We run food deliveries over campus pavements with remotely supervised machines, and we repair them ourselves. We need a small battery-powered delivery robot on four wheels with a lidded food bay.

1. Build 100 a year. Aim for US$4,000 each in parts and labour, and no more than US$40,000 for tooling.
2. The builder is a small-batch sheet-metal and machine shop. It can't pay for hardened moulds, and two people assemble with hand tools.
3. Carry 5 kg of food in boxes stacked to 180 × 250 × 260 mm. Keep it warm, in a bay that we can wash.
4. Fit our transport rack: 480 mm wide, 620 deep, 680 high, flag off. Empty mass at most 25 kg.
5. Drive at 4.5 km/h or more, turn on the spot, climb ramps of 1 in 8 and lips of 20 mm, and stand on a ramp without power.
6. Work a six-hour shift of driving and waiting. Machines on these rounds draw 60 W on average.
7. One person changes the battery or a wheel with hex keys.
8. Work in rain and spray: IP55.
9. Survive a 500 N knock on either end guard, a 200 N lift by the guard, and 100 N sideways on the flag mount.
10. The lid opens and locks on command. Closing, it presses a hand at the edge of the food opening with at most 60 N. Staff can open it with the power dead.
11. The supervisor sees ahead and behind. Passers-by can read a message, hear a voice and stop the robot. A dead robot can be rolled away.
12. Fit our flag coupling (10 mm stud, neck 7 mm in diameter and 7 mm long), our chargers (29.4 V, 4 A, two-pin GX16 plug) and our number plate (four M3 screws, 52 × 43 mm apart).

## Design

**What the pavement asks of each wheel**

1. *Load cases.* At the limits the robot weighs 25 + 5 = 30 kg, or 74 N a wheel.
   - Turning on the spot: tyres scrub sideways with 0.7 × 74 = 52 N. With a 330 mm wheelbase and 384 mm track, each wheel must push 52 × 165/192 = 45 N, or 3.6 N m at 80 mm radius.
   - A 20 mm lip: an axle's 147 N needs 147 × sin 41° = 97 N round the edge. The other axle pushes level, so only cos 41° of its force helps: each wheel gives 97 / 1.75 / 2 = 28 N, or 2.2 N m.
   - A 1 in 8 ramp needs 0.7 N m.

   So turning sizes the motors.

2. *Steering.* Swivelling wheels would scrub less, but they need steering drives and swing room inside 480 mm. I steer by the speed difference between the sides, and keep the wheelbase shorter than the track.

3. *Drive.* Each wheel gets a 24 V, 42 mm planetary gearmotor, 27:1, with 3.2 N m rated and 7 N m peak. A turn lasts seconds, so 3.6 N m is acceptable. At 165 rpm a 160 mm tyre runs 5.0 km/h. A spring-applied brake is there to hold the ramp. Motors on the chassis would need jointed shafts or belts to sprung wheels. I put them in the hub carriers, and accept about 2 kg of unsprung mass a corner.

4. *Bearings.* The gearbox shaft only turns a hexagon socket in a 12 mm stainless axle. Two 6001 bearings take the wheel: at 150 N upward and 52 N sideways the outer one sees about 600 N, against a static rating near 2.4 kN. The key's flank carries 7 N m / 6 mm / (1.5 × 14 mm) = 56 MPa.

5. *Springing.* On a rigid chassis one wheel would lift on uneven paving and stop pushing. Two 70 mm milled wishbones a wheel give 23 mm of travel. The damper stands 39 mm out on the lower arm. Its 19 N/mm spring, squeezed 13.9 mm on the bump stop, gives 264 N there and about 150 N at the wheel. The skid plates then still clear the ground by 29 mm, more than the lip.

**A battery that leaves between the tyres**

6. *Energy.* Six hours at 60 W take 360 Wh. A 441 Wh pack with 90% usable gives 397 Wh, or 6.6 h.

7. *Place.* A pack reached through the food bay would mean emptying the robot. Low between the axles it slides out sideways. The tyres leave 330 − 160 = 170 mm; the hatch is 168 mm wide and the pack 132 mm. Four screws free the hatch, and a floating dock makes the contacts.

8. *Chassis.* A 3 mm aluminium deck carries the electronics above and the battery tray below. Each axle hangs from two 8 mm bulkheads, spaced by three spigoted tie bars.

**Food above, water kept out**

9. *Body.* An injection-moulded shell needs the hardened tool that the brief rules out, and hand-laid glass fibre takes labour. I choose rotationally moulded HDPE, 3.5 mm thick. Its wall varies, so rubber washers on six posts and slotted hoop feet take up the spread.

10. *Food bay.* A closed polypropylene liner sits in a 10 mm expanded-polypropylene tub. It clears 212 mm between its grips, 283 mm lengthwise at the floor and 294 mm under the lid.

11. *Sealing.* The liner's lip overhangs a 3 mm coaming round the shell's mouth. The lid's link and striker pass through slots outside the food seal, into closed wells that drain by hoses. A formed pan closes the gap between deck and shell. Both battery bay and body breathe through membranes.

**A lid that may come down on a hand**

12. *Drive.* A linear actuator would pull the lid down with its full force. I use a worm gearmotor, a 24 mm crank and a link with a 10 mm slot. The slot lets the crank run down ahead of a blocked lid, so over about the last 25° only the lid's weight presses; higher up the motor can still pull. The lid's estimated 2.4 N m needs 2.4 / 0.017 = 141 N in the link, and 141 × 0.0125 = 1.8 N m at the crank; the motor is rated 3. A friction clutch slips at about 4.5 N m if someone forces the lid.

13. *Lock.* A bevelled solenoid bolt latches the lid even when it is pushed shut without power. A release cable ends behind the rear bezel.

**Knocks, sight and stopping**

14. *End guards.* Each is a hollow nylon loop with 3 mm walls on four rubber buffers: 500 N / (4 × 95 N/mm) = 1.3 mm of give.

15. *Flag.* With 100 N at its tip, the 7 mm neck sees 100 × 21.5 / 33.7 = 64 MPa, against a yield of about 240 MPa for 303 stainless steel; even doubled at the neck's sharp corners, it stays below.

16. *People.* There are three front cameras, a 180° rear camera, a 7 inch display and a speaker. The stop switch cuts wheels, lid and latch but leaves the computer on. A key switch frees the brakes past the stop circuit; with a dead pack, a 24 V booster in the charge socket feeds them.

**Making 100 a year**

- *Laser-cut 5052, bent where needed* (deck, tray, battery hatch, service panel, hoops): one-thickness bend radii, no press tool.
- *Laser-cut 6061* (bulkheads, lid beam): bearing holes reamed and threads tapped in jigs.
- *Milled 6061* (wishbones, hub carriers): open pockets that a three-axis mill reaches.
- *Turned aluminium and stainless* (rims, axles, posts, spacers): seats that must run true are cut in one chucking.
- *Laser-cut stainless* (hinges, lug, striker): thin sections that carry the lid's forces.
- *Rotational moulding* (shell, liner): closed hollow forms, routed open afterwards.
- *Vacuum-formed ASA* (pan, lid skin and panel): 3 to 4° of draft on cheap tools, 2.5 mm walls.
- *Steam moulding* (tub): drafted, parting at the rim.
- *Sintered PA12* (fascia, bumpers, wells, bay frames, bezel, flag socket): complex shapes without tools; the hollow bumpers need holes to let powder out.
- *Cut sheet* (acetal rails and link, glasses, foam gaskets): flat outlines only.
- *FR4 boards*: one main board, two drivers and one sensor board, reflow soldered.
- *Coiled stainless wire* (suspension springs): 3 mm wire, five active coils for 19 N/mm.
- *Hot-cut polyester webbing* (lid straps): the heat seals ends and holes.
- *Bought*: motors, battery and dock, tyres, dampers, bearings, seals, buffers, latch, computer, modem, antennas, cameras, display and switches.

**Cables**

Motor leads run parallel to the wishbones to a clip, so the swing leaves their length alone, then rise through sealed glands. Looms are tied to the hoops. The antenna leads cross to the lid inside a bellows. Service-panel leads have loops, so the panel comes out wired.

**Assembly and service**

1. Bond the pan to the deck; add posts and glands.
2. Hang the axle frames, then wishbones, drives and dampers.
3. Fit tray, skid plates, bumpers and wheels.
4. Mount boards and service panel; slide in battery and close the hatch.
5. Lower the shell; fit the bench-built fascia.
6. Fit both hoops with latch and lid drive, then the hoses.
7. Screw on the lid, then drop in tub and liner with the lid open.
8. Pin the link, fix the straps and close the rear bezel.

In service, one M5 screw and its cap free a wheel.

**Check against the brief**

- Cost and tooling: not costed; parts, labour and moulds have to be quoted against US$4,000 and US$40,000 before release. Soft-tool mouldings, printed covers and flat-cut metal serve the aim. Whether two people with hand tools finish two a week is to be tried.
- Boxes: met, 212 × 283 × 294 mm clear for 180 × 250 × 260. Payload: not shown yet; the liner hangs 3 mm above the tub, so its four screw ears must be worked out for 49 N and creep. Warmth: to be tested. Washable bay: met.
- Rack: met, 432 × 550 × 600 mm in 480 × 620 × 680.
- Mass: estimates run from 20 to 23 kg; to be weighed.
- Speed: met, 5.0 km/h against 4.5. Turning, ramp and lip: met on torque, with turning above the continuous rating. Ramp holding: each brake must give 0.7 N m at its wheel; the motor's specification names no brake torque yet, so that has to be added, then tested.
- Shift: 6.6 h at 60 W, to be tested. Unbroken driving can draw more and end sooner. A pack aged below 360 / 397 = 91% no longer lasts the shift: the buyer has to say whether to retire it then or swap packs midway.
- Battery and wheel changes: met, though the hatch has only 1 mm a side between the tyres; turned a little, it passes oversize ones too.
- IP55: to be tested; nothing has yet seen water.
- Knock: estimated 35 MPa near a loop's end against 48 for the nylon, to be tested. Lift: to be tested. Flag: the stud's neck passes by calculation; socket, screws and shell are to be tested.
- A full-speed crash is beyond the guards. Its 29 J would squeeze the buffers 12 mm at nearly 5 kN and may break a loop, so the range sensors must prevent it ahead, and their reach has to be worked out against the stopping distance. There are none behind, so the controller's firmware, which isn't in the model yet, must hold backing to 0.4 km/h, or 0.11 m/s: 30 kg then press the four buffers with 0.11 × √(30 × 380,000) = 370 N, within the guards' 500 N.
- Hand under the lid: missed. A flat hand at the liner's rear lip gets 2.4 N m / 0.05 m = 48 N, but anything thicker than about 25 mm there stops the lid above 25°, where the motor can pull much harder. At the liner's rear screw ears, nearer the hinge, the lid's weight alone gives about 83 N. Before release, the link must be made unable to pull the lid below 65°, where even the ears leave 29 × tan 65° = 62 mm for a hand, and a spring that is slack above that angle must carry at least 2.4 − 60 × 0.029 = 0.66 N m of the closing lid. The model doesn't have either change yet: its link can still pull the lid down to about 25°, and it has no such spring. With the crank run down and the lid held at 65°, the link's two screws stand 93 mm apart, so its slot must give 93 − 61 = 32 mm instead of 10. The crank well has no room for so long a tail: link and well have to be worked out together, and so do the spring's place and rate. Higher up the pull must stay: nose up on a 1 in 8 ramp, the open lid stands at 80 + 7 = 87° and hardly falls by itself. Whether the lid then shuts from fully open, presses down seal and bolt with less weight, and keeps to 60 N on a hand is to be tested.
- Lid opening on command: met on torque. Locking: to be tested, since the lid's weight alone must press the seal down until the bolt catches. Dead-power opening: met, after unscrewing the rear bezel.
- Sight, message, voice and stop: met. Rolling: the key frees the brakes, but the push that it takes to turn the gearboxes backwards is to be tested.
- Flag, charger and plate: met, with a 10 mm stud necked to 7 mm over 7 mm, a two-pin GX16 socket for 7 A, and four M3 screws 52 × 43 mm apart.

design.py (build123d, millimetres) builds the pieces and their assembly, and ends with product, the parts list, where each made piece names the folder of its shop programs. Its other words: bodies: what moves as one, the first standing still; joins: how the copies of a body hold; joints: a tree, each at 0 in the pose drawn; stops: copies that meet at the end of a range; loops: pins that close a linkage; couples: gears, screws, belts and cables; rolls: how it runs on the floor; springs: their two ends; cables: drawn only; order: each copy with the way it comes from, and how far; show: about six seconds of the product at work; along: threaded on before the wire is fixed; slings: cloth or cord fast to two bodies; carries: the load of its use; yearly: how many are made in a year; spec: the ratings, loads, sizes and flows of such a product; drives: what moves each axis; tools: tool points with their payload; harnesses: wires and cables with their ends, holds and runs, cut to length. Part 1 of 4:

FILE: design.py
"""Sidewalk food delivery robot: four sprung gearmotor wheels, skid steering, an insulated bay under a powered lid.
The front faces -y; the ground is z = 0."""
import functools
import math

from build123d import *


# ---------------------------------------------------------------- wheels
TRACK = 384
WHEELBASE = 330
TYRE_D, TYRE_W = 160, 48
TREAD_GROOVES = 24
AXLE_Z = TYRE_D / 2
BEAD_W, BEAD_SQUEEZE, TYRE_STRETCH = 34, 2, 3  # the rim's seat; the free tyre is so much wider and smaller in the bore
RIM_D, RIM_BORE, RIM_FLANGE, RIM_WEB = 90, 84, 3, 15
RIM_POCKET = (76, 22, 11)  # outside, hub, depth
RIM_W = BEAD_W + RIM_FLANGE
RIM_FACE_X = TRACK / 2 + BEAD_W / 2
RING_D, RING_BORE, RING_T, RING_BEVEL = 97, 73, 5, 2.5
RING_PCD, RING_SCREWS = 83, 4
HUB_CAP_D, HUB_CAP_FLAT, HUB_CAP_RIM = 36, 24, 2

# ---------------------------------------------------------------- wheel drives; stations count outward from the motor's face
MOTOR_X = 155
MOTOR_D, MOTOR_L, MOTOR_PILOT, MOTOR_PCD = 42, 128, 25, 35
MOTOR_ELBOW = (-49, 9, 6)  # the lead leaves the motor's side by an elbow that looks inboard: station, diameter, reach
SHAFT_D, SHAFT_HEX, SHAFT_L = 8, 7, 15.5  # the motors have 8 mm rounded-hexagon shafts
AXLE_D, AXLE_SEAT, AXLE_HEAD_D = 12, 12.01, 20  # the bearings' seat is 12 k6
SOCKET_END, SOCKET_PILOT, PILOT_END = 16, 7.1, 19  # the broached hexagon and its pilot hole
KEY, KEY_SEAT, KEYWAY, KEY_L = 4, 2.5, 1.8, 14  # DIN 6885 B key
BEARING_D, BEARING_W, BEARING_GAP = 28, 8, 4  # 6001 bearings
AXLE_HEAD_AT, SET_SCREW_AT, BEARING_AT = 3, 8, 13
SET_SCREW, SET_SCREW_WAY = 4, 6.5
BEARINGS_END = BEARING_AT + 2 * BEARING_W + BEARING_GAP
CAP_T, CAP_SPIGOT, CAP_SPIGOT_D, CAP_BORE = 3, 2, 27.97, 19
SEAL_D, SEAL_SEAT, SLEEVE_D = 24, 4.2, 16  # DIN 3760 seal 16 x 24 x 4
NOSE_AT = BEARINGS_END + CAP_SPIGOT
NOSE_D, NOSE_FROM = 46, 8
WEB_AT = RIM_FACE_X - RIM_WEB - MOTOR_X
AXLE_END = WEB_AT + RIM_WEB - 0.5
KEY_AT = AXLE_END - KEY_L
INNER_SPACER = (SLEEVE_D, AXLE_D + 0.1, BEARING_GAP, 0.3)  # outside, bore, length, chamfer
OUTER_SPACER = (BEARING_D - 0.1, SEAL_D, BEARING_GAP, 0.3)
SEAL_SLEEVE = (SLEEVE_D, AXLE_D + 0.03, WEB_AT - BEARINGS_END, 0.4)  # retaining compound seals it on the axle

# ---------------------------------------------------------------- suspension
ARM_L, ARM_SLOPE, ARM_SWING = 70, 8, 19  # drawn on the rebound stops; of 23 mm of travel the empty robot takes 4, the laden one 6
OUTER_X, PIVOT_DROP = 121, 25
INNER_X = OUTER_X - ARM_L * math.cos(math.radians(ARM_SLOPE))
INNER_RISE = ARM_L * math.sin(math.radians(ARM_SLOPE))
CARRIER_W, CARRIER_EYE, WAIST_D, WAIST_FROM = 50, 8, 56, -21
ARM_T, LEG_W = 14, 8
BAR_FROM, BAR_TO, BAR_T, BAR_R = 40, 53, 5, 6.5  # the wishbone's cross bar
ARM_TAP_DEPTH, ARM_DRILL_DEPTH = 12.5, 14.5  # for the 11 mm thread of an ISO 7379 screw
PIVOT_D, BUSH_D, BUSH_FLANGE, PLAY = 8, 10, 1, 0.1  # ISO 7379 screws in flanged polymer bushes
LEG_IN = CARRIER_W / 2 + PLAY + BUSH_FLANGE
LEG_OUT = LEG_IN + LEG_W
BULKHEAD_T = 8
BULKHEAD_IN = LEG_OUT + PLAY + BUSH_FLANGE
BULKHEAD_OUT = BULKHEAD_IN + BULKHEAD_T
BULKHEAD_Z, BULKHEAD_WAIST, BULKHEAD_EAR, EAR_Z = 55, 61, 93, 130
BULKHEAD_WINDOW = (-39, 39, 72, 128)
MOTOR_LEAD_D, CLIP_R, CLIP_W, CLIP_TAB, CLIP_DROP = 5.8, 4.7, 10, 1.2, 11
CLIP_AT = Vector(9, BULKHEAD_IN - CLIP_R, INNER_RISE)  # from the axle's middle: the lead lies parallel to the wishbones, so their swing leaves its length alone
CLIP_SCREW = (CLIP_AT.X, AXLE_Z + CLIP_AT.Z - CLIP_DROP)
DAMPER_ON_ARM, DAMPER_TOP_X, DAMPER_TOP_Z = 39, 84, 137.5
DAMPER_EYE_W, DAMPER_SEAT, DAMPER_COLLAR = 9.8, 16, 14
DAMPER_Y = BULKHEAD_OUT + PLAY + DAMPER_EYE_W / 2
DAMPER_BOSS_W = 12
RETAINER_D, RETAINER_FOOT, RETAINER_T, RETAINER_RIM, RETAINER_SLOT = 23, 16, 6, 3, 3.7
SPRING_D, SPRING_WIRE, SPRING_COILS, SPRING_FREE = 22.5, 3, 5, 49.5
ARM_RANGE = (0, ARM_SWING)
TIE_BAR_D, TIE_BAR_SPIGOT, TIE_BAR_HOLE, TIE_BARS = 10, (6.98, 7.5), 7, [(0, 63.5), (-56, 137), (56, 137)]
TIE_BAR_L = 2 * (BULKHEAD_IN + TIE_BAR_SPIGOT[1])

# ---------------------------------------------------------------- chassis
DECK_Z, DECK_T, DECK_X, DECK_Y = 146, 3, 112, 211
DECK_TOP = DECK_Z + DECK_T
DECK_SCREW_X = 42
SHEET_T, PANEL_T = 2, 3
SEAL_T, SEAL_GAP, SEAL_W = 6, 4, 5  # closed-cell EPDM sponge, ASTM D1056 2A2: screws squeeze it by a third, to about 60 kPa
THIN_SEAL_T, THIN_SEAL_GAP = 3, 2
TRAY_X, TRAY_Y, TRAY_Z, TRAY_LIP = 95, 94, 55, 20
TRAY_TOP = DECK_Z - SEAL_GAP
SEAL_SINK = 0.3  # a gasket is drawn unsqueezed, so far into its own face and the rest into the face that presses it
FRAME_T, FRAME_COLLAR, FRAME_WALL, FRAME_GUIDE, BEDDING = 6, 8, 3, (60, 20), 0.5
PORTAL, PORTAL_Z = (133, 77), 98.5  # the opening of each bay frame
PANEL_IN = TRAY_X + FRAME_T + SEAL_GAP
PANEL_X = PANEL_IN + PANEL_T
TRAY_SCREW_X, TRAY_SCREW_Y = 84, 107
PANEL_Y, PANEL_SCREW_Y, PANEL_SCREW_Z = 84, 77.5, (72, 126)  # both panels, and the key for their screws, pass between the tyres
BATTERY, BATTERY_GRIP, BATTERY_GRIP_Z = (120, 132, 72), (18, 80, 22), 47
BATTERY_PAD, BATTERY_PAD_Z = (90, 26), 19
BATTERY_X, RAIL_H, RAIL_T, RAIL_Y, RAIL_TONGUE, RAIL_PLAY = SEAL_GAP - PANEL_IN, 7, 8, 55, (5, 4), 0.3
SPEAKER_AT, SPEAKER_HOLES = (-43, 98), 36
PANEL_PORTS = {"Main switch": (51, 116), "Main fuse": (17, 116), "Charge socket": (51, 80), "Charge fuse": (17, 80)}
KEY_SWITCH_AT, KEY_SWITCH_DEPTH = (-9, 124), 26
DOCK_AT, DOCK_NOSE, DOCK_FLANGE, DOCK_SCREWS, DOCK_ROWS = (-20, 33), (26, 22, 12), (52, 28, 6), 42, 14  # from under the middle of the pack's face
DOCK_PLATE_X, DOCK_PLATE_H, DOCK_TENON, DOCK_FLOAT, DOCK_THREAD, TAB_L, TAB_PITCH = 6.5, 40, 22, 1.5, 4.5, 6, 9
VENT_AT, VENT_SEAL, PAN_VENT_Z, PAN_VENT_HOLE = (-9, 98), (17, 12, 1), 166, 12.3  # the battery bay and the body each breathe through a membrane
DECK_DRAIN_Y, DECK_DRAIN_D = 150, 8
SKID_T, SKID_NARROW, SKID_WIDE, SKID_BEND_Y, SKID_RISE, SKID_RAMP, SKID_SCREW_X = 3, 22, 48, 220, 38, 41, 12
BUMPER_W, BUMPER_H, BUMPER_T, BUMPER_Y, BUMPER_Z = 218, 66, 20, 275, 115
BUMPER_SLOT, BUMPER_SLOT_UP, BUMPER_SWEEP, BUMPER_WALL = (168, 20), 5, 430, 3
BUFFER_D, BUFFER_L, BUFFER_STUD, BUFFER_THREAD = 25, 30, 10, 7
BUFFERS = [(side * x, z) for x, z in ((24, 139), (50, 94)) for side in (-1, 1)]  # two behind each bar of the bumper
BRACKET_T, BRACKET_EYE, BRACKET_EYE_D = 3, (22, 118), 15
BUMPER_BOSS_D, BUMPER_SEAT = 17, 11
PAN_X, PAN_Y, PAN_R, PAN_DRAFT, PAN_EDGE, PAN_WINDOW = 117, 180, 36, 4, 7, (90, 161)
TAPE_T = 1
PAN_Z = DECK_TOP + TAPE_T
FORMED_T = 2.5
BEZEL_GASKET_T, BEZEL_GROOVE = 4, 2.5
POST_D, POST_SPIGOT, POST_HOLE, POST_X, POST_Y = 16, 11, 12, 100, 150
POST_WASHER, POST_WASHER_SEATED, SHELL_WASHER = (18, POST_SPIGOT, 4), 3.1, (18, 5.5, 2)  # outside, bore, thickness

# ---------------------------------------------------------------- body
SHELL_X, SHELL_FRONT, SHELL_REAR, SHELL_Z, SHELL_TOP = 152, -214, 230, 190, 524
SHELL_R_FRONT, SHELL_R_REAR, SHELL_R_LOW, SHELL_R_TOP = 32, 60, 28, 8
SHELL_T = 3.5
FLOOR_Z, CEILING_Z = SHELL_Z + SHELL_T, SHELL_TOP - SHELL_T
SIDE_PANEL, SIDE_PANEL_DEPTH = [(-100, 240), (160, 240), (136, 496), (-78, 496)], 2.5
STOP_AT, STOP_DEPTH = (-SHELL_X, 158, 478), 20  # high on the flank behind the flag, clear of wheels and lid
PLATE_SCREWS = [(x, SHELL_REAR, z) for x in (-26, 26) for z in (225, 268)]  # the mounting points of a number plate
PAN_GAP, PAN_SEAL_GRIP, PAN_SEAL_WALL = 8, 6, 1.2  # the seal stands 11 above the rim when free
PAN_TOP = SHELL_Z - PAN_GAP
MOUTH_X, MOUTH_Y, MOUTH_R = 133, 164, 41
COAMING_W, COAMING_H = 5.5, 3  # the mouth's rim stands above the water on the shell's top
COAMING_TOP = SHELL_TOP + COAMING_H
FLOOR_WINDOW = (89, 173)
FRONT_WINDOW_X, FRONT_WINDOW_Z = 100, (254, 511)
REAR_WINDOW = (124, 44)
LINER_X, LINER_Y, LINER_R, LINER_Z, LINER_T, LINER_LIP, LINER_HEAD = 122, 153, 30, 225, 3, 18, 20
LIP_GAP, LIP_SEAL_GRIP, LIP_SEAL_WALL = 3, 4, 1  # the seal's lip stands 6.5 above the coaming when free
LIP_Z = COAMING_TOP + LIP_GAP
LINER_SCREW, LINER_EAR_R = (66, 182), 10
LINER_SPACER = (10, 4.3, LIP_Z - SHELL_TOP)
LEDGE, LEDGE_Z = (100, 24, 13), 490  # the liner's grips: length, height, reach
TUB_TOP, TUB_PLAY = SHELL_TOP - 3, 3
BAY_DRAFT, FOAM_T, LINER_STEP, LINER_STEP_Z = 1, 10, 3, 366
HOOP_X, HOOP_Y, HOOP_LEG, HOOP_CLEAR, HOOP_ARCH_Z = 116, 171, 30, 8, 250
FOOT_W, FOOT_SCREW_Z, FOOT_PLAY = 24, 218, 5
HOOP_SCREW = (80, -192)
STAY_X, STAY_Z, STAY_D = 84, 395, 10
STAY_L = SHELL_REAR - SHELL_T - HOOP_Y - SHEET_T
POST_TOP = FLOOR_Z + POST_WASHER_SEATED
POST_L, POST_SPIGOTS = POST_TOP - DECK_TOP, ((POST_SPIGOT, POST_TOP - SHELL_Z), (POST_SPIGOT, TAPE_T + FORMED_T))
FASCIA_W, FASCIA_Z, FASCIA_Y, FASCIA_R, FASCIA_EDGE, FASCIA_T = 276, (243, 519), -230, 20, 10, 2.5
FASCIA_SCREW_X, FASCIA_SCREW_Z = 112, (266, 383, 500)
SEAM_Z = (316, 481)
FASCIA_BANDS = [(288, SEAM_Z[1] - 3, FASCIA_Z[1], 15), (285, FASCIA_Z[0], 294, FASCIA_R)]  # brow and sensor band wrap further round the corners: width, from, to, radius
SCREEN, SCREEN_Z = (150, 82), 383  # the window before a 7 inch panel
GLASS_T, SCREEN_GLASS, CAMERA_GLASS = 2, (156, 88, SCREEN_Z, 3), (250, 24, 495.5, 8)  # width, height, middle, corner
DISPLAY_HOLES = (150, 114)
CAMERA_X, CAMERA_Z, CAMERA_HOLES, LENS_D, LENS_L = (-60, 0, 60), 494, 28, 14, 17
RANGE_X, RANGE_Z, RANGE_EYES, FILTER_D = (-72, 0, 72), 266, 15, 13
LAMPS = [(x, 302) for x in (-72, -36, 0, 36, 72)] + [(x, RANGE_Z) for x in (-36, 36)]
LAMP_LENS_D, LENS_T = 8.5, 1.5
SENSOR_BOARD, SENSOR_BOARD_Z, SENSOR_BOARD_DEPTH, SENSOR_BOARD_HOLES = (188, 56), 284, 15, [(-88, 21), (88, 21), (-36, -4), (36, -4)]
BEZEL_TOP_W, BEZEL_LOW_W, BEZEL_H, BEZEL_T, BEZEL_Z, BEZEL_FLOOR, BEZEL_SEAT = 174, 156, 70, 5.5, 461, 3, 3
BEZEL_SCREWS = [(-71, 0), (71, 0)] + [(x, z) for x in (-26, 26) for z in (-30.5, 30.5)]  # all outside the gasket
REAR_CAMERA_X, REAR_CAMERA_DEPTH = 32, 10
FLAG_Y, FLAG_Z, FLAG_H, FLAG_OUT = -150, 480, 62, 7.5
FLAG_SCREWS, FLAG_PLATE = (-20, 20), (36, 62)
STUD_D, STUD_L, STUD_NECK_D, STUD_NECK = 10, 23.5, 7, (2, 9)
STUD_SHANK = 58

# ---------------------------------------------------------------- lid
LEAF_T, KNUCKLE_BORE, LEAF_W, LEAF_L, LEAF_HOLE_Y = 2, 8.2, 40, 22, 14
KNUCKLE_R = KNUCKLE_BORE / 2 + LEAF_T
HINGE_X, HINGE_Y, HINGE_Z = 62, 221, SHELL_TOP + KNUCKLE_R
PIN_D, PIN_L, PIN_BORE, PIN_HOLLOW, PIN_RIM = 8, LEAF_W + PLAY, 6, 8, (11, 1)  # its hollow ends are rolled over the knuckles
LID_SCREW_PITCH, BACKING_T = 24, 6
LID_X, LID_FRONT, LID_REAR, LID_R_FRONT, LID_R_REAR = 142, -213, 224, 34, 59
LID_Z, LID_SEAM_Z, BOND_LINE = HINGE_Z + KNUCKLE_R, 542, 0.2
LID_DISH = (100, 135, 12)
LID_ROLL, LID_SHOULDER, LID_DRAFT = 9.7, 20, 3
LID_LAP, LID_CORE, LID_CORE_X, LID_CORE_Y = 6, (190, 14, 12.7), 111, -170
LID_TOP = LID_Z + LID_CORE[2] + 2 * FORMED_T
LID_CROWN, LID_WALL = LID_TOP - LID_SEAM_Z, LID_SEAM_Z + LID_LAP - LID_Z
ANTENNA_X, ANTENNA_Y = 53, -10
ANTENNA_STUD = 10
COAX_AT, COAX_HOLE = (30, 190), 15
BOOT_D, BOOT_BORE, BOOT_T, BOOT_FOLDS = 26, 14, 0.4, 7
LUG_X, LUG_Y, STRIKER_Y, LUG_DROP = -5, 199, -190, 29
LUG_T, LUG_EYE, LUG_W, LUG_SCREWS = 3, 7, 24, [(12, -11), (12, 1)]
STRIKER_W, STRIKER_WINDOW, SILL_PLAY, STRIKER_SCREWS = 20, (12, 14.5), 1.8, [(12, 0), (28, 0)]
BOLT_W, BOLT_H, BOLT_TIP, BOLT_BEVEL, BOLT_DROP, PLUNGER_D, PLUNGER = 8, 10, -12.5, 42, 31, 12, (10, 24)
GUIDE_PLAY, GUIDE_Z = 0.6, (496, 512.5)  # the cheeks of the striker's well
BOLT_Z, LATCH_X = LID_Z - BOLT_DROP, (2, 52)
REED_AT, REED_SOCKET, REED, MAGNET = (-20, -192), 12, (6, 19), (12, 6)  # diameter, length
LID_SEAL_W, LID_SEAL_OUT = 9, 2
STRAP_X, STRAP_W, STRAP_T, STRAP_Y, STRAP_PITCH, STRAP_END = 96, 25, 1.5, (188, 180), 12, 9  # its screws in shell and lid
SERVICE_HOLE = 32  # under each antenna's nut
LUG_Z = LID_Z - LUG_DROP
LID_OPEN = 80
CRANK_Y, CRANK_Z, CRANK_L, CRANK_HUB = 203, 465, 24, 16.5
LINK_L, LINK_W, LINK_T, LINK_FLOAT = 61, 14, 8, 10
CLUTCH_D, CLUTCH_BORE, CLUTCH_L, CLUTCH_FLATS, CLUTCH_THREAD, CLUTCH_SINK = 14, 14.2, 16, 12, 5, 9  # the hub; its thread is M14 x 1
DISC_D, DISC_RECESS, CLUTCH_FLANGE, LINING_T, PRESSURE_T, CLUTCH_NUT = 28, 29, 2, 1, 1.5, (17, 4)
DISC_SPRING_T, DISC_SPRING_H = 0.8, 1.05  # DIN 2093 C 28, 1.8 high when free, presses with 800 N
CLUTCH_SEAT = LINK_T + LINING_T - 0.5
LID_MOTOR_X, LID_MOTOR_HOLES = -26, [(y, z) for y in (-14, 14) for z in (-28, 12)]
LID_SHAFT_L, LID_SHAFT_THREAD, WELL_BORE = 18, 8, 22
LID_BRACKET_HOLES = [(LID_MOTOR_X - 15, CRANK_Z + z) for z in (-28, 12)]
LATCH_STROKE, LATCH_HOLES = 10, (12, 42)
RELEASE_AT, RELEASE_D, RELEASE_L, RELEASE_TAIL = (30, 189, 477), 6, 8, 5  # the sleeve of the release cable, behind the rear bezel

# ---------------------------------------------------------------- wells under the lid's two slots; an outline is left, right, front, rear
LINK_SLOT, STRIKER_SLOT = (-18, 12, 178, 208), (-13.5, 0.5, -203, -178)
CRANK_WELL, CRANK_ROOM, CRANK_MOUTH = (LID_MOTOR_X + LUG_T, 14.5, 166.5, 223.5), (-19.5, 12.5, 168.5, 221.5), (-19.5, 12.5, 175.5, 218.5)
STRIKER_WELL = (-15.5, LATCH_X[0], -205, -HOOP_Y - SHEET_T)
CRANK_WELL_Z, STRIKER_WELL_Z, WELL_TOP, WELL_T, WELL_SEAL_W = 431, 491, CEILING_Z - THIN_SEAL_GAP, 2, 4
CRANK_WELL_SCREWS, STRIKER_WELL_SCREWS, WELL_EAR, WELL_PLUG_D = [(-32, 503), (26, 503)], [(-23, 497), (-23, 507)], 9, 10
DRAIN_X, DRAIN_Y, FUNNEL, DRAIN_SPIGOT, HOSE = -6.5, 193, 10, (8.4, 6, 12), (11, 8)
HOSE_END_Z, REED_Z = SHELL_Z - 3, WELL_TOP - 1.5 - REED[1]

# ---------------------------------------------------------------- electronics
PCB_T, STANDOFF_H = 1.6, 10
BOARD_Z = DECK_Z + STANDOFF_H
MAIN_BOARD, MAIN_BOARD_X = (92, 132), 44
DRIVER_BOARD, DRIVER_BOARD_Y = (120, 56), 100
BOARD_MARGIN = 4.5
COMPUTER, COMPUTER_X, COMPUTER_HOLES = (80, 100, 28), -48, (20, 112)
MODEM, MODEM_AT, MODEM_HOLES = (80, 25, 74), (65, 345), 56
MOTOR_GLAND = (19, 150)
SUPPLY_GLAND = (72, 79)
TIE_MOUNTS, TRAY_TIE = [(-72, -138), (72, -138), (-72, 138)], (46, 25)
TIE_BRIDGE_Z = 264
FRONT_BRIDGES = [(-60, TIE_BRIDGE_Z), (60, TIE_BRIDGE_Z), (-60, 410), (60, 410)]
REAR_BRIDGES = [(5, TIE_BRIDGE_Z), (5, 380), (-101, 435), (-101, 320)]

# ---------------------------------------------------------------- standard sizes
CLEARANCE = {3: 3.4, 4: 4.5, 5: 5.5, 6: 6.6}
CLINCH = {3: (4.2, 6.3, 1.5), 4: (5.4, 7.9, 2)}  # shank, body, height
BUTTON = {3: (5.7, 1.65, 2), 4: (7.6, 2.2, 2.5), 5: (9.5, 2.75, 3), 6: (10.5, 3.3, 4)}  # head, height, key
WASHER, WIDE_WASHER = (9, 4.3, 0.8), (12, 4.3, 1)  # ISO 7089 and ISO 7093, M4
ABOVE = (Align.CENTER, Align.CENTER, Align.MIN)
BELOW = (Align.CENTER, Align.CENTER, Align.MAX)
X, Y, Z = Vector(1, 0, 0), Vector(0, 1, 0), Vector(0, 0, 1)


# ================================================================ helpers
def aim(at, way, across=None):
    """The place of a piece whose z axis points along way."""
    return Plane(origin=at, z_dir=way, x_dir=across or (Y if abs(way.X) > 0.9 else X)).location


def turned(*profile):
    """A round piece from its half section, given as (diameter, z)."""
    with BuildPart() as piece:
        with BuildSketch(Plane.XZ):
            Polygon(*[(d / 2, z) for d, z in profile], align=None)
        revolve(axis=Axis.Z)
    return piece.part


def tube(outside, bore, length, edge=0.0):
    if not edge:
        return turned((bore, 0), (outside, 0), (outside, length), (bore, length))
    return turned((bore, 0), (outside, 0), (outside, length - edge), (outside - 2 * edge, length), (bore + 2 * edge, length), (bore, length - edge))


def bent_section(points, thickness):
    """The section of a bent sheet along its middle line; the inside radius is one thickness."""
    points = [Vector(p) for p in points]
    ways = [(b - a).normalized() for a, b in zip(points, points[1:])]
    normals = [Z.cross(w) for w in ways]
    mitres = [(a + b) / (1 + a.dot(b)) * thickness / 2 for a, b in zip([normals[0], *normals], [*normals, normals[-1]])]
    with BuildSketch() as section:
        Polygon(*[p - m for p, m in zip(points, mitres)], *[p + m for p, m in zip(points, mitres)][::-1], align=None)
        for corner, mitre, before, after in zip(points[1:], mitres[1:], ways, ways[1:]):
            inward = mitre * math.copysign(1, before.cross(after).Z)
            fillet(section.vertices().sort_by_distance(corner + inward)[0], thickness)
            fillet(section.vertices().sort_by_distance(corner - inward)[0], 2 * thickness)
    return section.sketch


def plan(half_width, front, rear, front_radius, rear_radius):
    """A plan outline with its own corner radius at each end."""
    with BuildSketch() as outline:
        with Locations((0, (front + rear) / 2)):
            Rectangle(2 * half_width, rear - front)
        fillet(outline.vertices().group_by(Axis.Y)[0], front_radius)
        fillet(outline.vertices().group_by(Axis.Y)[-1], rear_radius)
    return outline.sketch


def rounded(points, radius, inset=0.0):
    with BuildSketch() as outline:
        Polygon(*points, align=None)
        fillet(outline.vertices(), radius)
        if inset:
            offset(amount=-inset)
    return outline.sketch


def oblong(limits, radius, grow=0.0):
    left, right, front, rear = limits
    with BuildSketch() as outline:
        with Locations(((left + right) / 2, (front + rear) / 2)):
            RectangleRounded(right - left + 2 * grow, rear - front + 2 * grow, radius + grow)
    return outline.sketch


def basin(half_x, half_y, corner, top, bottom, draft, edge):
    """A drafted solid with a rounded bottom edge; the sizes hold at its top."""
    taper = (top - bottom) * math.tan(math.radians(draft))
    with BuildPart() as solid:
        for z, inset in ((bottom, taper), (top, 0)):
            with BuildSketch(Plane.XY.offset(z)):
                RectangleRounded(2 * (half_x - inset), 2 * (half_y - inset), corner - inset)
        loft(ruled=True)
        fillet(solid.edges().group_by(Axis.Z)[0], edge)
    return solid.part


def four(x, y):
    return [(i * x, j * y) for i in (-1, 1) for j in (-1, 1)]


def board_holes(size):
    return four(size[0] / 2 - BOARD_MARGIN, size[1] / 2 - BOARD_MARGIN)


def damper_foot(lift=0.0):
    """The damper's lower pin, from the axle's middle, with the wishbone lifted by so many degrees."""
    slope = math.radians(ARM_SLOPE - lift)
    return Vector(INNER_X + DAMPER_ON_ARM * math.cos(slope), 0, INNER_RISE - PIVOT_DROP - DAMPER_ON_ARM * math.sin(slope))


DAMPER_HEAD = Vector(DAMPER_TOP_X, 0, DAMPER_TOP_Z - AXLE_Z)
DAMPER_L = (DAMPER_HEAD - damper_foot()).length
DAMPER_RANGE = [DAMPER_L - (DAMPER_HEAD - damper_foot(lift)).length for lift in ARM_RANGE]
SPRING_L = DAMPER_L - DAMPER_SEAT - DAMPER_COLLAR
PISTON_AT, PISTON_T = 37, 4


def crank_angle(opening):
    """The crank's rise above the forward direction, with the lid opened by so many degrees."""
    lug = Vector(0, HINGE_Y, HINGE_Z) + Vector(0, LUG_Y - HINGE_Y, LUG_Z - HINGE_Z).rotate(Axis.X, -opening)
    reach = lug - Vector(0, CRANK_Y, CRANK_Z)
    spread = math.acos((CRANK_L**2 + reach.length**2 - LINK_L**2) / (2 * CRANK_L * reach.length))
    return math.degrees(math.atan2(reach.Z, -reach.Y) - spread)


# ================================================================ wheels and drives
def make_tyre():
    bore, bead, side, crown = (RIM_D - TYRE_STRETCH) / 2, (BEAD_W + BEAD_SQUEEZE) / 2, TYRE_W / 2, TYRE_D / 2
    with BuildPart() as tyre:
        with BuildSketch(Plane.XZ):
            with BuildLine():
                Polyline((bore, 0), (bore, bead), (RING_D / 2 + 0.3, bead), (RING_D / 2 + 1.5, side - 3))
                ThreePointArc((RING_D / 2 + 1.5, side - 3), (60, side), (72, side - 3.5))
                ThreePointArc((72, side - 3.5), (76.2, 16.4), (78.6, 11))
                TangentArc((crown, 0), (78.6, 11), tangent=(0, 1))
                mirror(about=Plane.XZ)
            make_face()
            with Locations((crown, -4), (crown, 4)):
                Rectangle(4, 1.8, mode=Mode.SUBTRACT)
        revolve(axis=Axis.Z)
        for hand in (-1, 1):  # slanted shoulder grooves
            with PolarLocations(0, TREAD_GROOVES, 90 / TREAD_GROOVES * hand):
                with Locations(Pos(78.2, 0, 16.4 * hand) * Rot(0, -32 * hand, 0) * Rot(42 * hand, 0, 0)):
                    Box(8, 2.6, 24, mode=Mode.SUBTRACT)
    return tyre.part


def make_rim():
    with BuildPart() as rim:
        add(turned((AXLE_D, -RIM_WEB), (RIM_BORE, -RIM_WEB), (RIM_BORE, -RIM_W), (RING_D, -RIM_W), (RING_D, -BEAD_W), (RIM_D, -BEAD_W),
                   (RIM_D, -0.8), (RIM_D - 1.6, 0), (AXLE_D, 0)))
        with Locations((0, 0, -RIM_WEB)):
            Cone(AXLE_D / 2 + 0.5, AXLE_D / 2, 0.5, align=ABOVE, mode=Mode.SUBTRACT)
            add(tube(*RIM_POCKET), mode=Mode.SUBTRACT)
        Box(AXLE_D / 2 + KEYWAY, KEY, RIM_WEB, align=(Align.MIN, Align.CENTER, Align.MAX), mode=Mode.SUBTRACT)  # DIN 6885 keyway
        with PolarLocations(RING_PCD / 2, RING_SCREWS, 45):
            Hole(1.5, 6.5)
            Hole(1.25, 7.5)
    return rim.part


def make_bead_ring():
    with BuildPart() as ring:
        add(turned((RING_BORE, 0), (RING_D, 0), (RING_D, RING_T - RING_BEVEL), (RING_D - 2 * RING_BEVEL, RING_T), (RING_BORE + 2, RING_T), (RING_BORE, RING_T - 1)))
        with Locations((0, 0, RING_T)), PolarLocations(RING_PCD / 2, RING_SCREWS, 45):
            CounterSinkHole(CLEARANCE[3] / 2, 3.36, counter_sink_angle=90)
    return ring.part


def make_hub_cap():
    return turned((5.5, 0), (HUB_CAP_D, 0), (HUB_CAP_D, HUB_CAP_RIM), (HUB_CAP_FLAT, RING_T), (11.2, RING_T), (5.5, RING_T - 2.85))


def axle_socket():
    with BuildSketch() as hexagon:
        RegularPolygon(SHAFT_HEX / 2, 6, major_radius=False, rotation=30)
    return hexagon.sketch


def make_axle():
    """The motor drives it through the hexagon; the set screw only takes up the play."""
    with BuildPart() as axle:
        add(turned((SHAFT_D + 1, AXLE_HEAD_AT), (AXLE_HEAD_D - 1, AXLE_HEAD_AT), (AXLE_HEAD_D, AXLE_HEAD_AT + 0.5), (AXLE_HEAD_D, BEARING_AT - 1),
                   (SLEEVE_D, BEARING_AT), (AXLE_D, BEARING_AT), (AXLE_D, AXLE_END - 0.5), (AXLE_D - 1, AXLE_END), (0, AXLE_END),
                   (0, PILOT_END), (SOCKET_PILOT, PILOT_END), (SOCKET_PILOT, AXLE_HEAD_AT + 1)))
        extrude(axle_socket(), SOCKET_END, mode=Mode.SUBTRACT)
        with Locations((0, 0, AXLE_END)):
            Hole(2.5, 12.5)
            Hole(2.1, 14)
        with BuildSketch(Plane.YZ.offset(AXLE_D / 2 - KEY_SEAT)):
            with Locations((0, AXLE_END)):
                SlotCenterToCenter(2 * KEY_L, KEY, rotation=90)
        extrude(amount=KEY, mode=Mode.SUBTRACT)
        with BuildSketch(Plane.YZ):
            with Locations((0, SET_SCREW_AT)):
                Circle(SET_SCREW / 2)
        extrude(amount=AXLE_HEAD_D, mode=Mode.SUBTRACT)
    return axle.part


def make_inner_spacer():
    return tube(*INNER_SPACER)


def make_outer_spacer():
    return tube(*OUTER_SPACER)


def make_seal_sleeve():
    return tube(*SEAL_SLEEVE)


def make_bearing_cap():
    """Its spigot centres it in the bearings' seat; the seal is pressed in from behind, against a lip."""
    with BuildPart() as cap:
        add(turned((SEAL_D + 0.8, -CAP_SPIGOT), (CAP_SPIGOT_D - 0.6, -CAP_SPIGOT), (CAP_SPIGOT_D, 0.3 - CAP_SPIGOT), (CAP_SPIGOT_D, 0), (NOSE_D, 0), (NOSE_D, CAP_T),
                   (CAP_BORE, CAP_T), (CAP_BORE, SEAL_SEAT - CAP_SPIGOT), (SEAL_D, SEAL_SEAT - CAP_SPIGOT), (SEAL_D, 0.4 - CAP_SPIGOT)))
        with PolarLocations(MOTOR_PCD / 2, 4, 45):
            Hole(CLEARANCE[4] / 2)
    return cap.part


def carrier_outline():
    """The hub carrier from the front: it spreads from the bearing nose to the two pivots."""
    pivot, high = OUTER_X - MOTOR_X, PIVOT_DROP + CARRIER_EYE
    upper = [(NOSE_AT, NOSE_D / 2 + 0.3), (NOSE_FROM, NOSE_D / 2 + 0.3), (pivot + 6, high), (pivot - CARRIER_EYE, high)]
    with BuildSketch() as outline:
        Polygon(*upper, *[(x, -z) for x, z in upper[::-1]], align=None)
        fillet(outline.vertices().group_by(Axis.X)[1], 20)
        fillet(outline.vertices().group_by(Axis.X)[0], CARRIER_EYE)
    return outline.sketch


def make_hub_carrier():
    """Gearbox and bearing cap are bedded on it with flange sealant."""
    with BuildPart() as carrier:
        extrude(Plane.XZ * carrier_outline(), CARRIER_W / 2, both=True)
        with BuildSketch(Plane.YZ.offset(NOSE_FROM)):
            Rectangle(2 * CARRIER_W, 2 * CARRIER_W)
        extrude(amount=NOSE_AT, mode=Mode.SUBTRACT)
        with BuildSketch(Plane.YZ.offset(NOSE_FROM)):
            Circle(NOSE_D / 2)
        extrude(amount=NOSE_AT - NOSE_FROM)
        with Locations(aim((WAIST_FROM, 0, 0), X)):  # the corners are taken off between pivots and nose
            add(tube(2 * WAIST_D, WAIST_D, NOSE_FROM - WAIST_FROM), mode=Mode.SUBTRACT)
        with BuildSketch(Plane.YZ):  # the gearbox's pocket
            Circle(MOTOR_D / 2 + 0.5)
        extrude(amount=-MOTOR_L, mode=Mode.SUBTRACT)
        with Locations(Plane.YZ.offset(NOSE_AT)):
            CounterBoreHole(MOTOR_PILOT / 2, BEARING_D / 2, NOSE_AT - BEARING_AT)  # 28 H7
            Cone(BEARING_D / 2, BEARING_D / 2 + 0.4, 0.4, align=BELOW, mode=Mode.SUBTRACT)
            with PolarLocations(MOTOR_PCD / 2, 4, 45):
                Hole(CLEARANCE[4] / 2, NOSE_AT)
        for side in (-1, 1):
            with Locations(*[aim((OUTER_X - MOTOR_X, side * CARRIER_W / 2, z), Y * side) for z in (-PIVOT_DROP, PIVOT_DROP)]):
                Hole(3, 12.5)
                Hole(2.5, 14.5)
        with Locations(aim((SET_SCREW_AT, 0, 0), Y)):  # way in for the set screw
            Cylinder(SET_SCREW_WAY / 2, CARRIER_W, align=ABOVE, mode=Mode.SUBTRACT)
    return carrier.part


def make_carrier_plug():
    return turned((0, -11), (SET_SCREW_WAY - 0.3, -11), (SET_SCREW_WAY + 0.8, -8), (SET_SCREW_WAY + 0.8, 0), (10, 0), (9, 1), (0, 1))


WISHBONE_THREADS = [(0, LEG_OUT), (DAMPER_ON_ARM, BULKHEAD_OUT)]


def wishbone_outline(bosses):
    with BuildSketch() as outline:
        with Locations((ARM_L / 2, -LEG_IN - LEG_W / 2), (ARM_L / 2, LEG_IN + LEG_W / 2)):
            Rectangle(ARM_L + ARM_T, LEG_W)
        with Locations(((BAR_FROM + BAR_TO) / 2, 0)):
            Rectangle(BAR_TO - BAR_FROM, 2 * LEG_IN + LEG_W)
        if bosses:
            with Locations((DAMPER_ON_ARM, 0)), GridLocations(1, BULKHEAD_OUT + LEG_OUT, 1, 2):
                Rectangle(DAMPER_BOSS_W, BULKHEAD_OUT - LEG_OUT)
        fillet(outline.vertices().filter_by(lambda corner: 0 < corner.X < ARM_L and abs(corner.Y) < LEG_OUT + 1), BAR_R)
    return outline.sketch


def make_wishbone(bosses=False):
    """The lower one has a boss on each leg, so that the damper's screw seats right beside the eye."""
    with BuildPart() as arm:
        extrude(wishbone_outline(bosses), ARM_T / 2, both=True)
        ends = arm.edges().filter_by(Axis.Y).group_by(Axis.X)
        fillet(ends[0] + ends[-1], 6)
        with Locations((ARM_L / 2, 0, BAR_T - ARM_T / 2)):  # the motor passes over the bar
            Box(ARM_L, 2 * LEG_IN, ARM_T, align=ABOVE, mode=Mode.SUBTRACT)
        for side in (-1, 1):
            with Locations(*[aim((x, side * y, 0), Y * side) for x, y in WISHBONE_THREADS[:1 + bosses]]):
                Hole(3, ARM_TAP_DEPTH)
                Hole(2.5, ARM_DRILL_DEPTH)
            with Locations(aim((ARM_L, side * LEG_OUT, 0), Y * side)):
                Hole(BUSH_D / 2, LEG_W)
    return arm.part


BULKHEAD_PIVOTS = [(x, AXLE_Z + INNER_RISE + z) for x, z in four(INNER_X, PIVOT_DROP)]


def bulkhead_outline():
    right = [(BULKHEAD_WAIST, BULKHEAD_Z), (BULKHEAD_WAIST, EAR_Z), (BULKHEAD_EAR, EAR_Z), (BULKHEAD_EAR, DECK_Z)]
    x, z = CLIP_SCREW
    with BuildSketch() as outline:
        add(rounded(right + [(-x, z) for x, z in right[::-1]], 6))
        add(oblong(BULKHEAD_WINDOW, 10), mode=Mode.SUBTRACT)
        add(oblong((x - 5.5, x + 5.5, BULKHEAD_WINDOW[2] - 5, z + 5.5), 3))  # lug for the clip of a motor's lead
    return outline.sketch


def make_bulkhead():
    with BuildPart() as bulkhead:
        with BuildSketch(Plane.XZ):
            add(bulkhead_outline())
            with Locations(*BULKHEAD_PIVOTS):
                Circle(BUSH_D / 2, mode=Mode.SUBTRACT)
            with Locations(*TIE_BARS):
                Circle(TIE_BAR_HOLE / 2, mode=Mode.SUBTRACT)
            with Locations((-DAMPER_TOP_X, DAMPER_TOP_Z), (DAMPER_TOP_X, DAMPER_TOP_Z), *BUFFERS):
                Circle(3, mode=Mode.SUBTRACT)
            with Locations(CLIP_SCREW):
                Circle(2, mode=Mode.SUBTRACT)
        extrude(amount=BULKHEAD_T / 2, both=True)
        for side in (-1, 1):
            with Locations((side * DECK_SCREW_X, 0, DECK_Z)):
                Hole(2.5, 11)
                Hole(2.1, 14)
            with Locations(aim((side * SKID_SCREW_X, 0, BULKHEAD_Z), -Z)):
                Hole(2, 11)
                Hole(1.65, 14)
    return bulkhead.part


def make_tie_bar():
    """Three join the bulkheads of an axle: their shoulders set the gap, their spigots bring the pivots into line."""
    return tapped_spacer(TIE_BAR_D, TIE_BAR_L, 4, 3.3, (TIE_BAR_SPIGOT, TIE_BAR_SPIGOT))


def make_spring():
    return tube(SPRING_D, SPRING_D - 2 * SPRING_WIRE, SPRING_L)


def with_eye(stem):
    with BuildPart() as end:
        add(stem)
        Cylinder(6.5, DAMPER_EYE_W, rotation=(90, 0, 0))
        Cylinder(PIVOT_D / 2 + 0.02, DAMPER_EYE_W, rotation=(90, 0, 0), mode=Mode.SUBTRACT)
    return end.part


def make_damper_body():
    low, high = PISTON_AT - DAMPER_L, PISTON_AT + PISTON_T + DAMPER_RANGE[1] - DAMPER_L
    return with_eye(turned((0, -5), (9, -5), (9, -10), (23, -10), (23, -DAMPER_COLLAR), (16, -DAMPER_COLLAR), (16, -17), (14, -17),
                           (14, low - 7), (4.1, low - 7), (4.1, low), (10.1, low), (10.1, high), (0, high)))


def make_damper_rod():
    return with_eye(turned((0, 5), (9, 5), (9, DAMPER_SEAT - RETAINER_T), (4, DAMPER_SEAT - RETAINER_T),
                           (4, PISTON_AT), (10, PISTON_AT), (10, PISTON_AT + PISTON_T), (0, PISTON_AT + PISTON_T)))


def make_spring_retainer():
    """A slotted cone that carries the spring's force in to the shoulder of the rod's eye."""
    with BuildPart() as retainer:
        add(turned((4, 0), (RETAINER_FOOT, 0), (RETAINER_D, RETAINER_T - RETAINER_RIM), (RETAINER_D, RETAINER_T), (4, RETAINER_T)))
        Box(RETAINER_D, RETAINER_SLOT, RETAINER_T, align=(Align.MIN, Align.CENTER, Align.MIN), mode=Mode.SUBTRACT)
    return retainer.part


def make_gearmotor():
    at, elbow, reach = MOTOR_ELBOW
    with BuildPart() as case:  # planetary head, motor, and the cap over brake and encoder
        add(turned((SHAFT_D + 0.05, 2), (MOTOR_PILOT - 0.05, 2), (MOTOR_PILOT - 0.05, 0), (MOTOR_D, 0), (MOTOR_D, -39), (MOTOR_D - 1, -39), (MOTOR_D - 1, -102),
                   (MOTOR_D, -102), (MOTOR_D, 2 - MOTOR_L), (MOTOR_D - 4, -MOTOR_L), (0, -MOTOR_L), (0, -12.1), (SHAFT_D + 0.05, -12.1)))
        with PolarLocations(MOTOR_PCD / 2, 4, 45):
            Hole(2, 9)
        with BuildSketch(Plane.XY.offset(at)):
            SlotCenterPoint((MOTOR_D / 2, 0), (CLIP_AT.Y, 0), elbow)
        extrude(amount=reach, both=True)
    return case.part


def make_lead_clip():
    """A P-clip with its cushion; the lead runs along x."""
    with BuildPart() as clip:
        with BuildSketch(Plane.YZ):
            Circle(CLIP_R)
            with Locations((CLIP_R, 0)):
                Rectangle(CLIP_TAB, CLIP_DROP + 5, align=Align.MAX)
            Circle(MOTOR_LEAD_D / 2, mode=Mode.SUBTRACT)
        extrude(amount=CLIP_W / 2, both=True)
        with Locations(aim((0, CLIP_R, -CLIP_DROP), Y)):
            Hole(CLEARANCE[4] / 2, CLIP_TAB)
    return clip.part


def motor_shaft(length, flat_from):
    with BuildPart() as shaft:
        add(turned((0, -12), (SHAFT_D - 0.02, -12), (SHAFT_D - 0.02, length - 0.5), (SHAFT_D - 1.2, length), (0, length)))
        with Locations((0, 0, flat_from)), PolarLocations(SHAFT_HEX / 2 - 0.02, 6):
            Box(2, SHAFT_D, length, align=(Align.MIN, Align.CENTER, Align.MIN), mode=Mode.SUBTRACT)
    return shaft.part


def make_gearmotor_shaft():
    return motor_shaft(SHAFT_L, 2.5)


def make_key():
    with BuildPart() as key:
        Box(KEY, KEY, KEY_L, align=(Align.MIN, Align.CENTER, Align.CENTER))
    return key.part


def make_shaft_seal():
    return turned((SEAL_D, 0), (SEAL_D, 4), (17.5, 4), (SLEEVE_D, 1.5), (SLEEVE_D, 1), (18, 1), (19, 3), (22, 3), (22, 0))


def make_bush():
    return turned((PIVOT_D + 0.04, -BUSH_FLANGE), (14, -BUSH_FLANGE), (14, 0), (BUSH_D + 0.05, 0), (BUSH_D + 0.05, LEG_W - 0.5), (BUSH_D - 0.6, LEG_W), (PIVOT_D + 0.04, LEG_W))


# ================================================================ chassis
BULKHEADS = [end * WHEELBASE / 2 + side * (BULKHEAD_IN + BULKHEAD_T / 2) for end in (-1, 1) for side in (-1, 1)]
DECK_SCREWS = [(x, y) for y in BULKHEADS for x in (-DECK_SCREW_X, DECK_SCREW_X)]
POSTS = [(x, y) for y in (0, -POST_Y, POST_Y) for x in (-POST_X, POST_X)]
STANDOFFS = [(MAIN_BOARD_X + x, y) for x, y in board_holes(MAIN_BOARD)] + [(x, end * DRIVER_BOARD_Y + y) for end in (-1, 1) for x, y in board_holes(DRIVER_BOARD)]
COMPUTER_SCREWS = [(COMPUTER_X + 16 + x, y) for x, y in four(COMPUTER_HOLES[0] - 2, COMPUTER_HOLES[1] / 2)]
PANEL_SCREWS = [(y, z) for y in (-PANEL_SCREW_Y, PANEL_SCREW_Y) for z in PANEL_SCREW_Z]
SPEAKER_SCREWS = [(SPEAKER_AT[0] + y, SPEAKER_AT[1] + z) for y, z in four(SPEAKER_HOLES / 2, SPEAKER_HOLES / 2)]
END_Y = WHEELBASE / 2 + BULKHEAD_OUT
BRACKET_Y = END_Y + BUFFER_L
DECK_DRAINS = [(0, -DECK_DRAIN_Y), (0, DECK_DRAIN_Y)]
PAN_VENT = Pos(0, PAN_Y) * Rot(-PAN_DRAFT, 0, 0) * aim((0, 0, PAN_VENT_Z - PAN_Z), Y)


def make_deck():
    right = [(75, -DECK_Y), (DECK_X, -PAN_Y + 8), (DECK_X, PAN_Y - 8), (75, DECK_Y)]
    holes = ((DECK_SCREWS + POSTS, CLEARANCE[5]), (four(TRAY_SCREW_X, TRAY_SCREW_Y), CLEARANCE[4]), (STANDOFFS + COMPUTER_SCREWS, CLINCH[3][0]),
             (four(*MOTOR_GLAND), 12.3), ([SUPPLY_GLAND], 16.3), (DECK_DRAINS, DECK_DRAIN_D))
    with BuildPart() as deck:
        with BuildSketch():
            add(rounded(right + [(-x, -y) for x, y in right], 12))
            with GridLocations(1, 2 * DECK_Y, 1, 2):  # room for the upper buffers
                RectangleRounded(2 * BUFFERS[1][0] + BUFFER_D - 1, 2 * (DECK_Y - END_Y) + 1, 1.5, mode=Mode.SUBTRACT)
            for places, d in holes:
                with Locations(*places):
                    Circle(d / 2, mode=Mode.SUBTRACT)
        extrude(amount=DECK_T)
    return deck.part


def make_deck_drain():
    """Drawn shut: water on the deck opens its lips, spray from below closes them."""
    d = DECK_DRAIN_D
    with BuildPart() as valve:
        add(turned((d - 3, 0.6), (d + 3, 0.6), (d + 4, 0), (d + 0.4, 0), (d + 0.4, -DECK_T), (d + 2, -DECK_T), (d - 1, -DECK_T - 2), (d - 1, -16), (0, -16), (0, -14), (d - 3, -7)))
        with BuildSketch(Plane.XZ):
            Polygon((0.6, -16), (d / 2, -16), (d / 2, -7), align=None)
            mirror(about=Plane.YZ)
        extrude(amount=d, both=True, mode=Mode.SUBTRACT)
    return valve.part


def make_tray():
    wall, lip, low, high = TRAY_Y - SHEET_T / 2, TRAY_Y + TRAY_LIP, TRAY_Z + SHEET_T / 2, TRAY_TOP - SHEET_T / 2
    with BuildPart() as tray:
        extrude(Plane.YZ * bent_section([(-lip, high), (-wall, high), (-wall, low), (wall, low), (wall, high), (lip, high)], SHEET_T), TRAY_X, both=True)
        with Locations(*[(x, y, TRAY_TOP) for x, y in four(TRAY_SCREW_X, TRAY_SCREW_Y)]):
            Hole(CLINCH[4][0] / 2, SHEET_T)
    return tray.part

def make_bay_frame():
    """It closes an end of the tray, and gives the gaskets of deck and panel an unbroken face."""
    half, inside, floor = TRAY_Y + TRAY_LIP, TRAY_Y - SHEET_T - BEDDING, TRAY_Z + SHEET_T + BEDDING
    pad, behind = PORTAL[0] / 2 + SEAL_W + 1, (Align.MAX, Align.CENTER, Align.MIN)
    edge = [(TRAY_Y + 1, TRAY_Z), (TRAY_Y + 1, TRAY_TOP - 30), (half, TRAY_TOP - 8), (half, TRAY_TOP)]
    with BuildPart() as frame:
        with BuildSketch(Plane.YZ.offset(TRAY_X)) as plate:
            Polygon(*edge, *[(-y, z) for y, z in edge[::-1]], align=None)
            fillet(plate.vertices().group_by(Axis.Y)[0], 2 * SHEET_T)
        extrude(amount=FRAME_T)
        with BuildSketch(Plane.YZ.offset(TRAY_X)):  # collar, bedded in the tray with polyurethane sealant
            with Locations((0, (floor + TRAY_TOP) / 2)):
                RectangleRounded(2 * inside, TRAY_TOP - floor, 1.5)
            with Locations((0, PORTAL_Z)):
                RectangleRounded(2 * (inside - FRAME_WALL), PORTAL[1], 3, mode=Mode.SUBTRACT)
        extrude(amount=-FRAME_COLLAR)
        for side in (-1, 1):
            with Locations((PANEL_IN, side * (PANEL_Y + pad) / 2, TRAY_Z)):  # pads set the squeeze of the panel's gasket
                Box(SEAL_GAP, PANEL_Y - pad, TRAY_TOP - TRAY_Z, align=behind)
            with Locations((TRAY_X, side * (PORTAL[0] + FRAME_WALL) / 2, floor)):  # guides for the battery
                Box(FRAME_GUIDE[0], FRAME_WALL, FRAME_GUIDE[1], align=behind)
            with Locations((TRAY_X + FRAME_T, side * (half - 6), TRAY_TOP)):  # ears set the gap to the deck
                Box(TRAY_X + FRAME_T - TRAY_SCREW_X + 7, 12, SEAL_GAP, align=behind)
            with Locations((TRAY_SCREW_X, side * TRAY_SCREW_Y, DECK_Z)):
                Hole(CLEARANCE[4] / 2, SEAL_GAP)
        with BuildSketch(Plane.YZ.offset(TRAY_X)):
            with Locations((0, PORTAL_Z)):
                RectangleRounded(*PORTAL, 3)
        extrude(amount=FRAME_COLLAR, both=True, mode=Mode.SUBTRACT)
        mouth, sill = TRAY_X - FRAME_COLLAR, TRAY_Z + SHEET_T + RAIL_H
        for y in (-RAIL_Y, RAIL_Y):  # a ramp leads onto each rail, and takes its tongue
            with BuildSketch(Plane.XZ.offset(y)):
                Polygon((mouth, floor), (TRAY_X + FRAME_T, floor), (TRAY_X + FRAME_T, PORTAL_Z - PORTAL[1] / 2), (TRAY_X, sill), (mouth, sill), align=None)
            extrude(amount=RAIL_T, both=True)
            with Locations((mouth, -y, TRAY_Z + SHEET_T)):
                Box(2 * RAIL_TONGUE[0], RAIL_T + 2 * RAIL_PLAY, 2 * (RAIL_TONGUE[1] + RAIL_PLAY), mode=Mode.SUBTRACT)
        with Locations(*[aim((PANEL_IN, y, z), X) for y, z in PANEL_SCREWS]):
            Hole(2.5, 8.5)
    return frame.part


def make_tray_gasket():
    """It passes inside the tray's screws and those of the middle posts."""
    with BuildPart() as seal:
        for inset, mode in ((0, Mode.ADD), (SEAL_W, Mode.SUBTRACT)):
            with BuildSketch() as outline:
                Rectangle(2 * (TRAY_X + FRAME_T - inset), 2 * (TRAY_Y + SHEET_T + SEAL_W - inset))
                with Locations(*POSTS[:2]):
                    Circle(6.5 + inset, mode=Mode.SUBTRACT)
                fillet(outline.vertices().filter_by(lambda corner: abs(corner.Y) > 1), 2)
            extrude(amount=SEAL_T, mode=mode)
    return seal.part


def make_panel_gasket():
    return gasket(PORTAL[0] / 2 + SEAL_W, PORTAL[1] / 2 + SEAL_W, SEAL_W + 3, SEAL_W, SEAL_T)


def side_panel():
    with BuildSketch() as outline:
        with Locations((0, (TRAY_Z + DECK_Z - 0.5) / 2)):
            RectangleRounded(2 * PANEL_Y, DECK_Z - 0.5 - TRAY_Z, 8)
        with Locations(*PANEL_SCREWS):
            Circle(CLEARANCE[4] / 2, mode=Mode.SUBTRACT)
    return outline.sketch


def make_battery_hatch():
    with BuildPart() as hatch:
        extrude(side_panel(), PANEL_T)
    return hatch.part


def make_service_panel():
    with BuildPart() as panel:
        extrude(side_panel(), PANEL_T)
        with Locations(*PANEL_PORTS.values()):
            Hole(8.15)
        with Locations(VENT_AT, KEY_SWITCH_AT):
            Hole(6.15)
        with Locations(*SPEAKER_SCREWS):
            Hole(CLEARANCE[3] / 2)
        with BuildSketch():  # speaker grille
            for k, length in enumerate((20, 30, 34, 30, 20), -2):
                with Locations((SPEAKER_AT[0] + 6 * k, SPEAKER_AT[1])):
                    SlotOverall(length, 3, rotation=90)
        extrude(amount=PANEL_T, mode=Mode.SUBTRACT)
    return panel.part


def rail_outline():
    """A runner with a stop that hooks over the battery; its tongues lie in the bay frames, so no screw pierces the tray."""
    (reach, high), end, stop, hook = RAIL_TONGUE, TRAY_X - FRAME_COLLAR - RAIL_PLAY, BATTERY_X + BATTERY[0], RAIL_H + BATTERY[2] + 0.7
    tongue = [(end + reach, 0), (end + reach, high), (end, high), (end, RAIL_H)]
    with BuildSketch() as outline:
        Polygon(*tongue, (stop + 28, RAIL_H), (stop + 12, hook + 7), (stop - 12, hook + 7), (stop - 12, hook + 2), (stop - 7, hook), (stop, hook), (stop, RAIL_H),
                *[(-x, z) for x, z in tongue[::-1]], align=None)
        with Locations((stop + DOCK_PLATE_X + RAIL_T / 2, RAIL_H + DOCK_AT[1])):  # mortise for the dock plate
            Rectangle(RAIL_T + 2 * PLAY, DOCK_TENON + 2 * PLAY, mode=Mode.SUBTRACT)
    return outline.sketch


def make_battery_rail():
    with BuildPart() as rail:
        extrude(Plane.XZ * rail_outline(), RAIL_T / 2, both=True)
    return rail.part


def dock_plate_outline():
    with BuildSketch() as outline:
        RectangleRounded(2 * (RAIL_Y - PLAY) - RAIL_T, DOCK_PLATE_H, 3)
        RectangleRounded(2 * RAIL_Y + RAIL_T, DOCK_TENON, 1.5)
        with Locations((DOCK_AT[0], 0)):
            RectangleRounded(DOCK_NOSE[0] + 2 * DOCK_FLOAT, DOCK_NOSE[1] + 2 * DOCK_FLOAT, 3, mode=Mode.SUBTRACT)
        add(oblong((12, 43, -11, 11), 6), mode=Mode.SUBTRACT)
    return outline.sketch


def make_dock_plate():
    """Its tenons lie in the stops of both rails."""
    with BuildPart() as plate:
        extrude(dock_plate_outline(), RAIL_T)
        with Locations((DOCK_AT[0], 0)), GridLocations(DOCK_SCREWS, 1, 2, 1):
            Hole(CLEARANCE[3] / 2)
    return plate.part


def make_battery_pad():
    with BuildPart() as pad:
        with BuildSketch():
            RectangleRounded(*BATTERY_PAD, 5)
        extrude(amount=SEAL_T)
    return pad.part


def make_skid_plate():
    ramp = Vector(math.cos(math.radians(SKID_RISE)), math.sin(math.radians(SKID_RISE)))
    bend = Vector(SKID_BEND_Y, -SKID_T / 2)
    with BuildPart() as skid:
        extrude(Plane.YZ * bent_section([(BULKHEADS[2] - 9, -SKID_T / 2), bend, bend + ramp * 12], SKID_T), SKID_NARROW, both=True)
        with BuildSketch(Plane(origin=(0, bend.X, bend.Y)).rotated((SKID_RISE, 0, 0))) as flare:
            Polygon((-SKID_NARROW, 6), (SKID_NARROW, 6), (SKID_WIDE, 24), (SKID_WIDE, SKID_RAMP), (-SKID_WIDE, SKID_RAMP), (-SKID_WIDE, 24), align=None)
            fillet(flare.vertices().filter_by_position(Axis.Y, 20, SKID_RAMP), 5)
        extrude(amount=SKID_T / 2, both=True)
        with Locations(*[aim((x, y, -SKID_T), -Z) for x in (-SKID_SCREW_X, SKID_SCREW_X) for y in BULKHEADS[2:]]):
            CounterSinkHole(CLEARANCE[4] / 2, 4.48, SKID_T, 90)
    return skid.part


def make_bumper_bracket():
    """It ties the four buffers together, and gives their faces a seat."""
    (near, high), (far, low) = BUFFERS[1::2]
    right = [(near + 2, low + 12), (far - 10, low - 9), (far + 11, low - 9), (far + 11, low + 8), (near + 12, low + 22), (near + 12, high + 8), (near - 11, high + 8), (near - 15, high - 18)]
    with BuildPart() as bracket:
        with BuildSketch():
            add(rounded(right + [(-x, z) for x, z in right[::-1]], 5))
            with Locations(*BUFFERS):
                Circle(CLEARANCE[6] / 2, mode=Mode.SUBTRACT)
            with Locations((0, BRACKET_EYE[1])), GridLocations(2 * BRACKET_EYE[0], 1, 2, 1):
                Circle(BRACKET_EYE_D / 2, mode=Mode.SUBTRACT)
        extrude(amount=BRACKET_T)
    return bracket.part


def bumper_loop(wall):
    """The swept loop of the bumper, its nose at y = 0; with a wall, its hollow."""
    with BuildPart() as loop:
        with BuildSketch(Plane.XZ):
            RectangleRounded(BUMPER_W - 2 * wall, BUMPER_H - 2 * wall, 29 - wall)
            with Locations((0, BUMPER_SLOT_UP)):
                SlotOverall(BUMPER_SLOT[0] + 2 * wall, BUMPER_SLOT[1] + 2 * wall, mode=Mode.SUBTRACT)
        extrude(amount=3 * BUMPER_T, both=True)
        with Locations((0, -BUMPER_SWEEP)):
            Cylinder(BUMPER_SWEEP - wall, 2 * BUMPER_H, mode=Mode.INTERSECT)
        fillet(loop.faces().filter_by(GeomType.CYLINDER).sort_by(SortBy.AREA)[-1].edges(), 6 - wall)
        with Locations((0, -BUMPER_SWEEP)):
            Cylinder(BUMPER_SWEEP - BUMPER_T + wall, 2 * BUMPER_H, mode=Mode.SUBTRACT)
    return loop.part
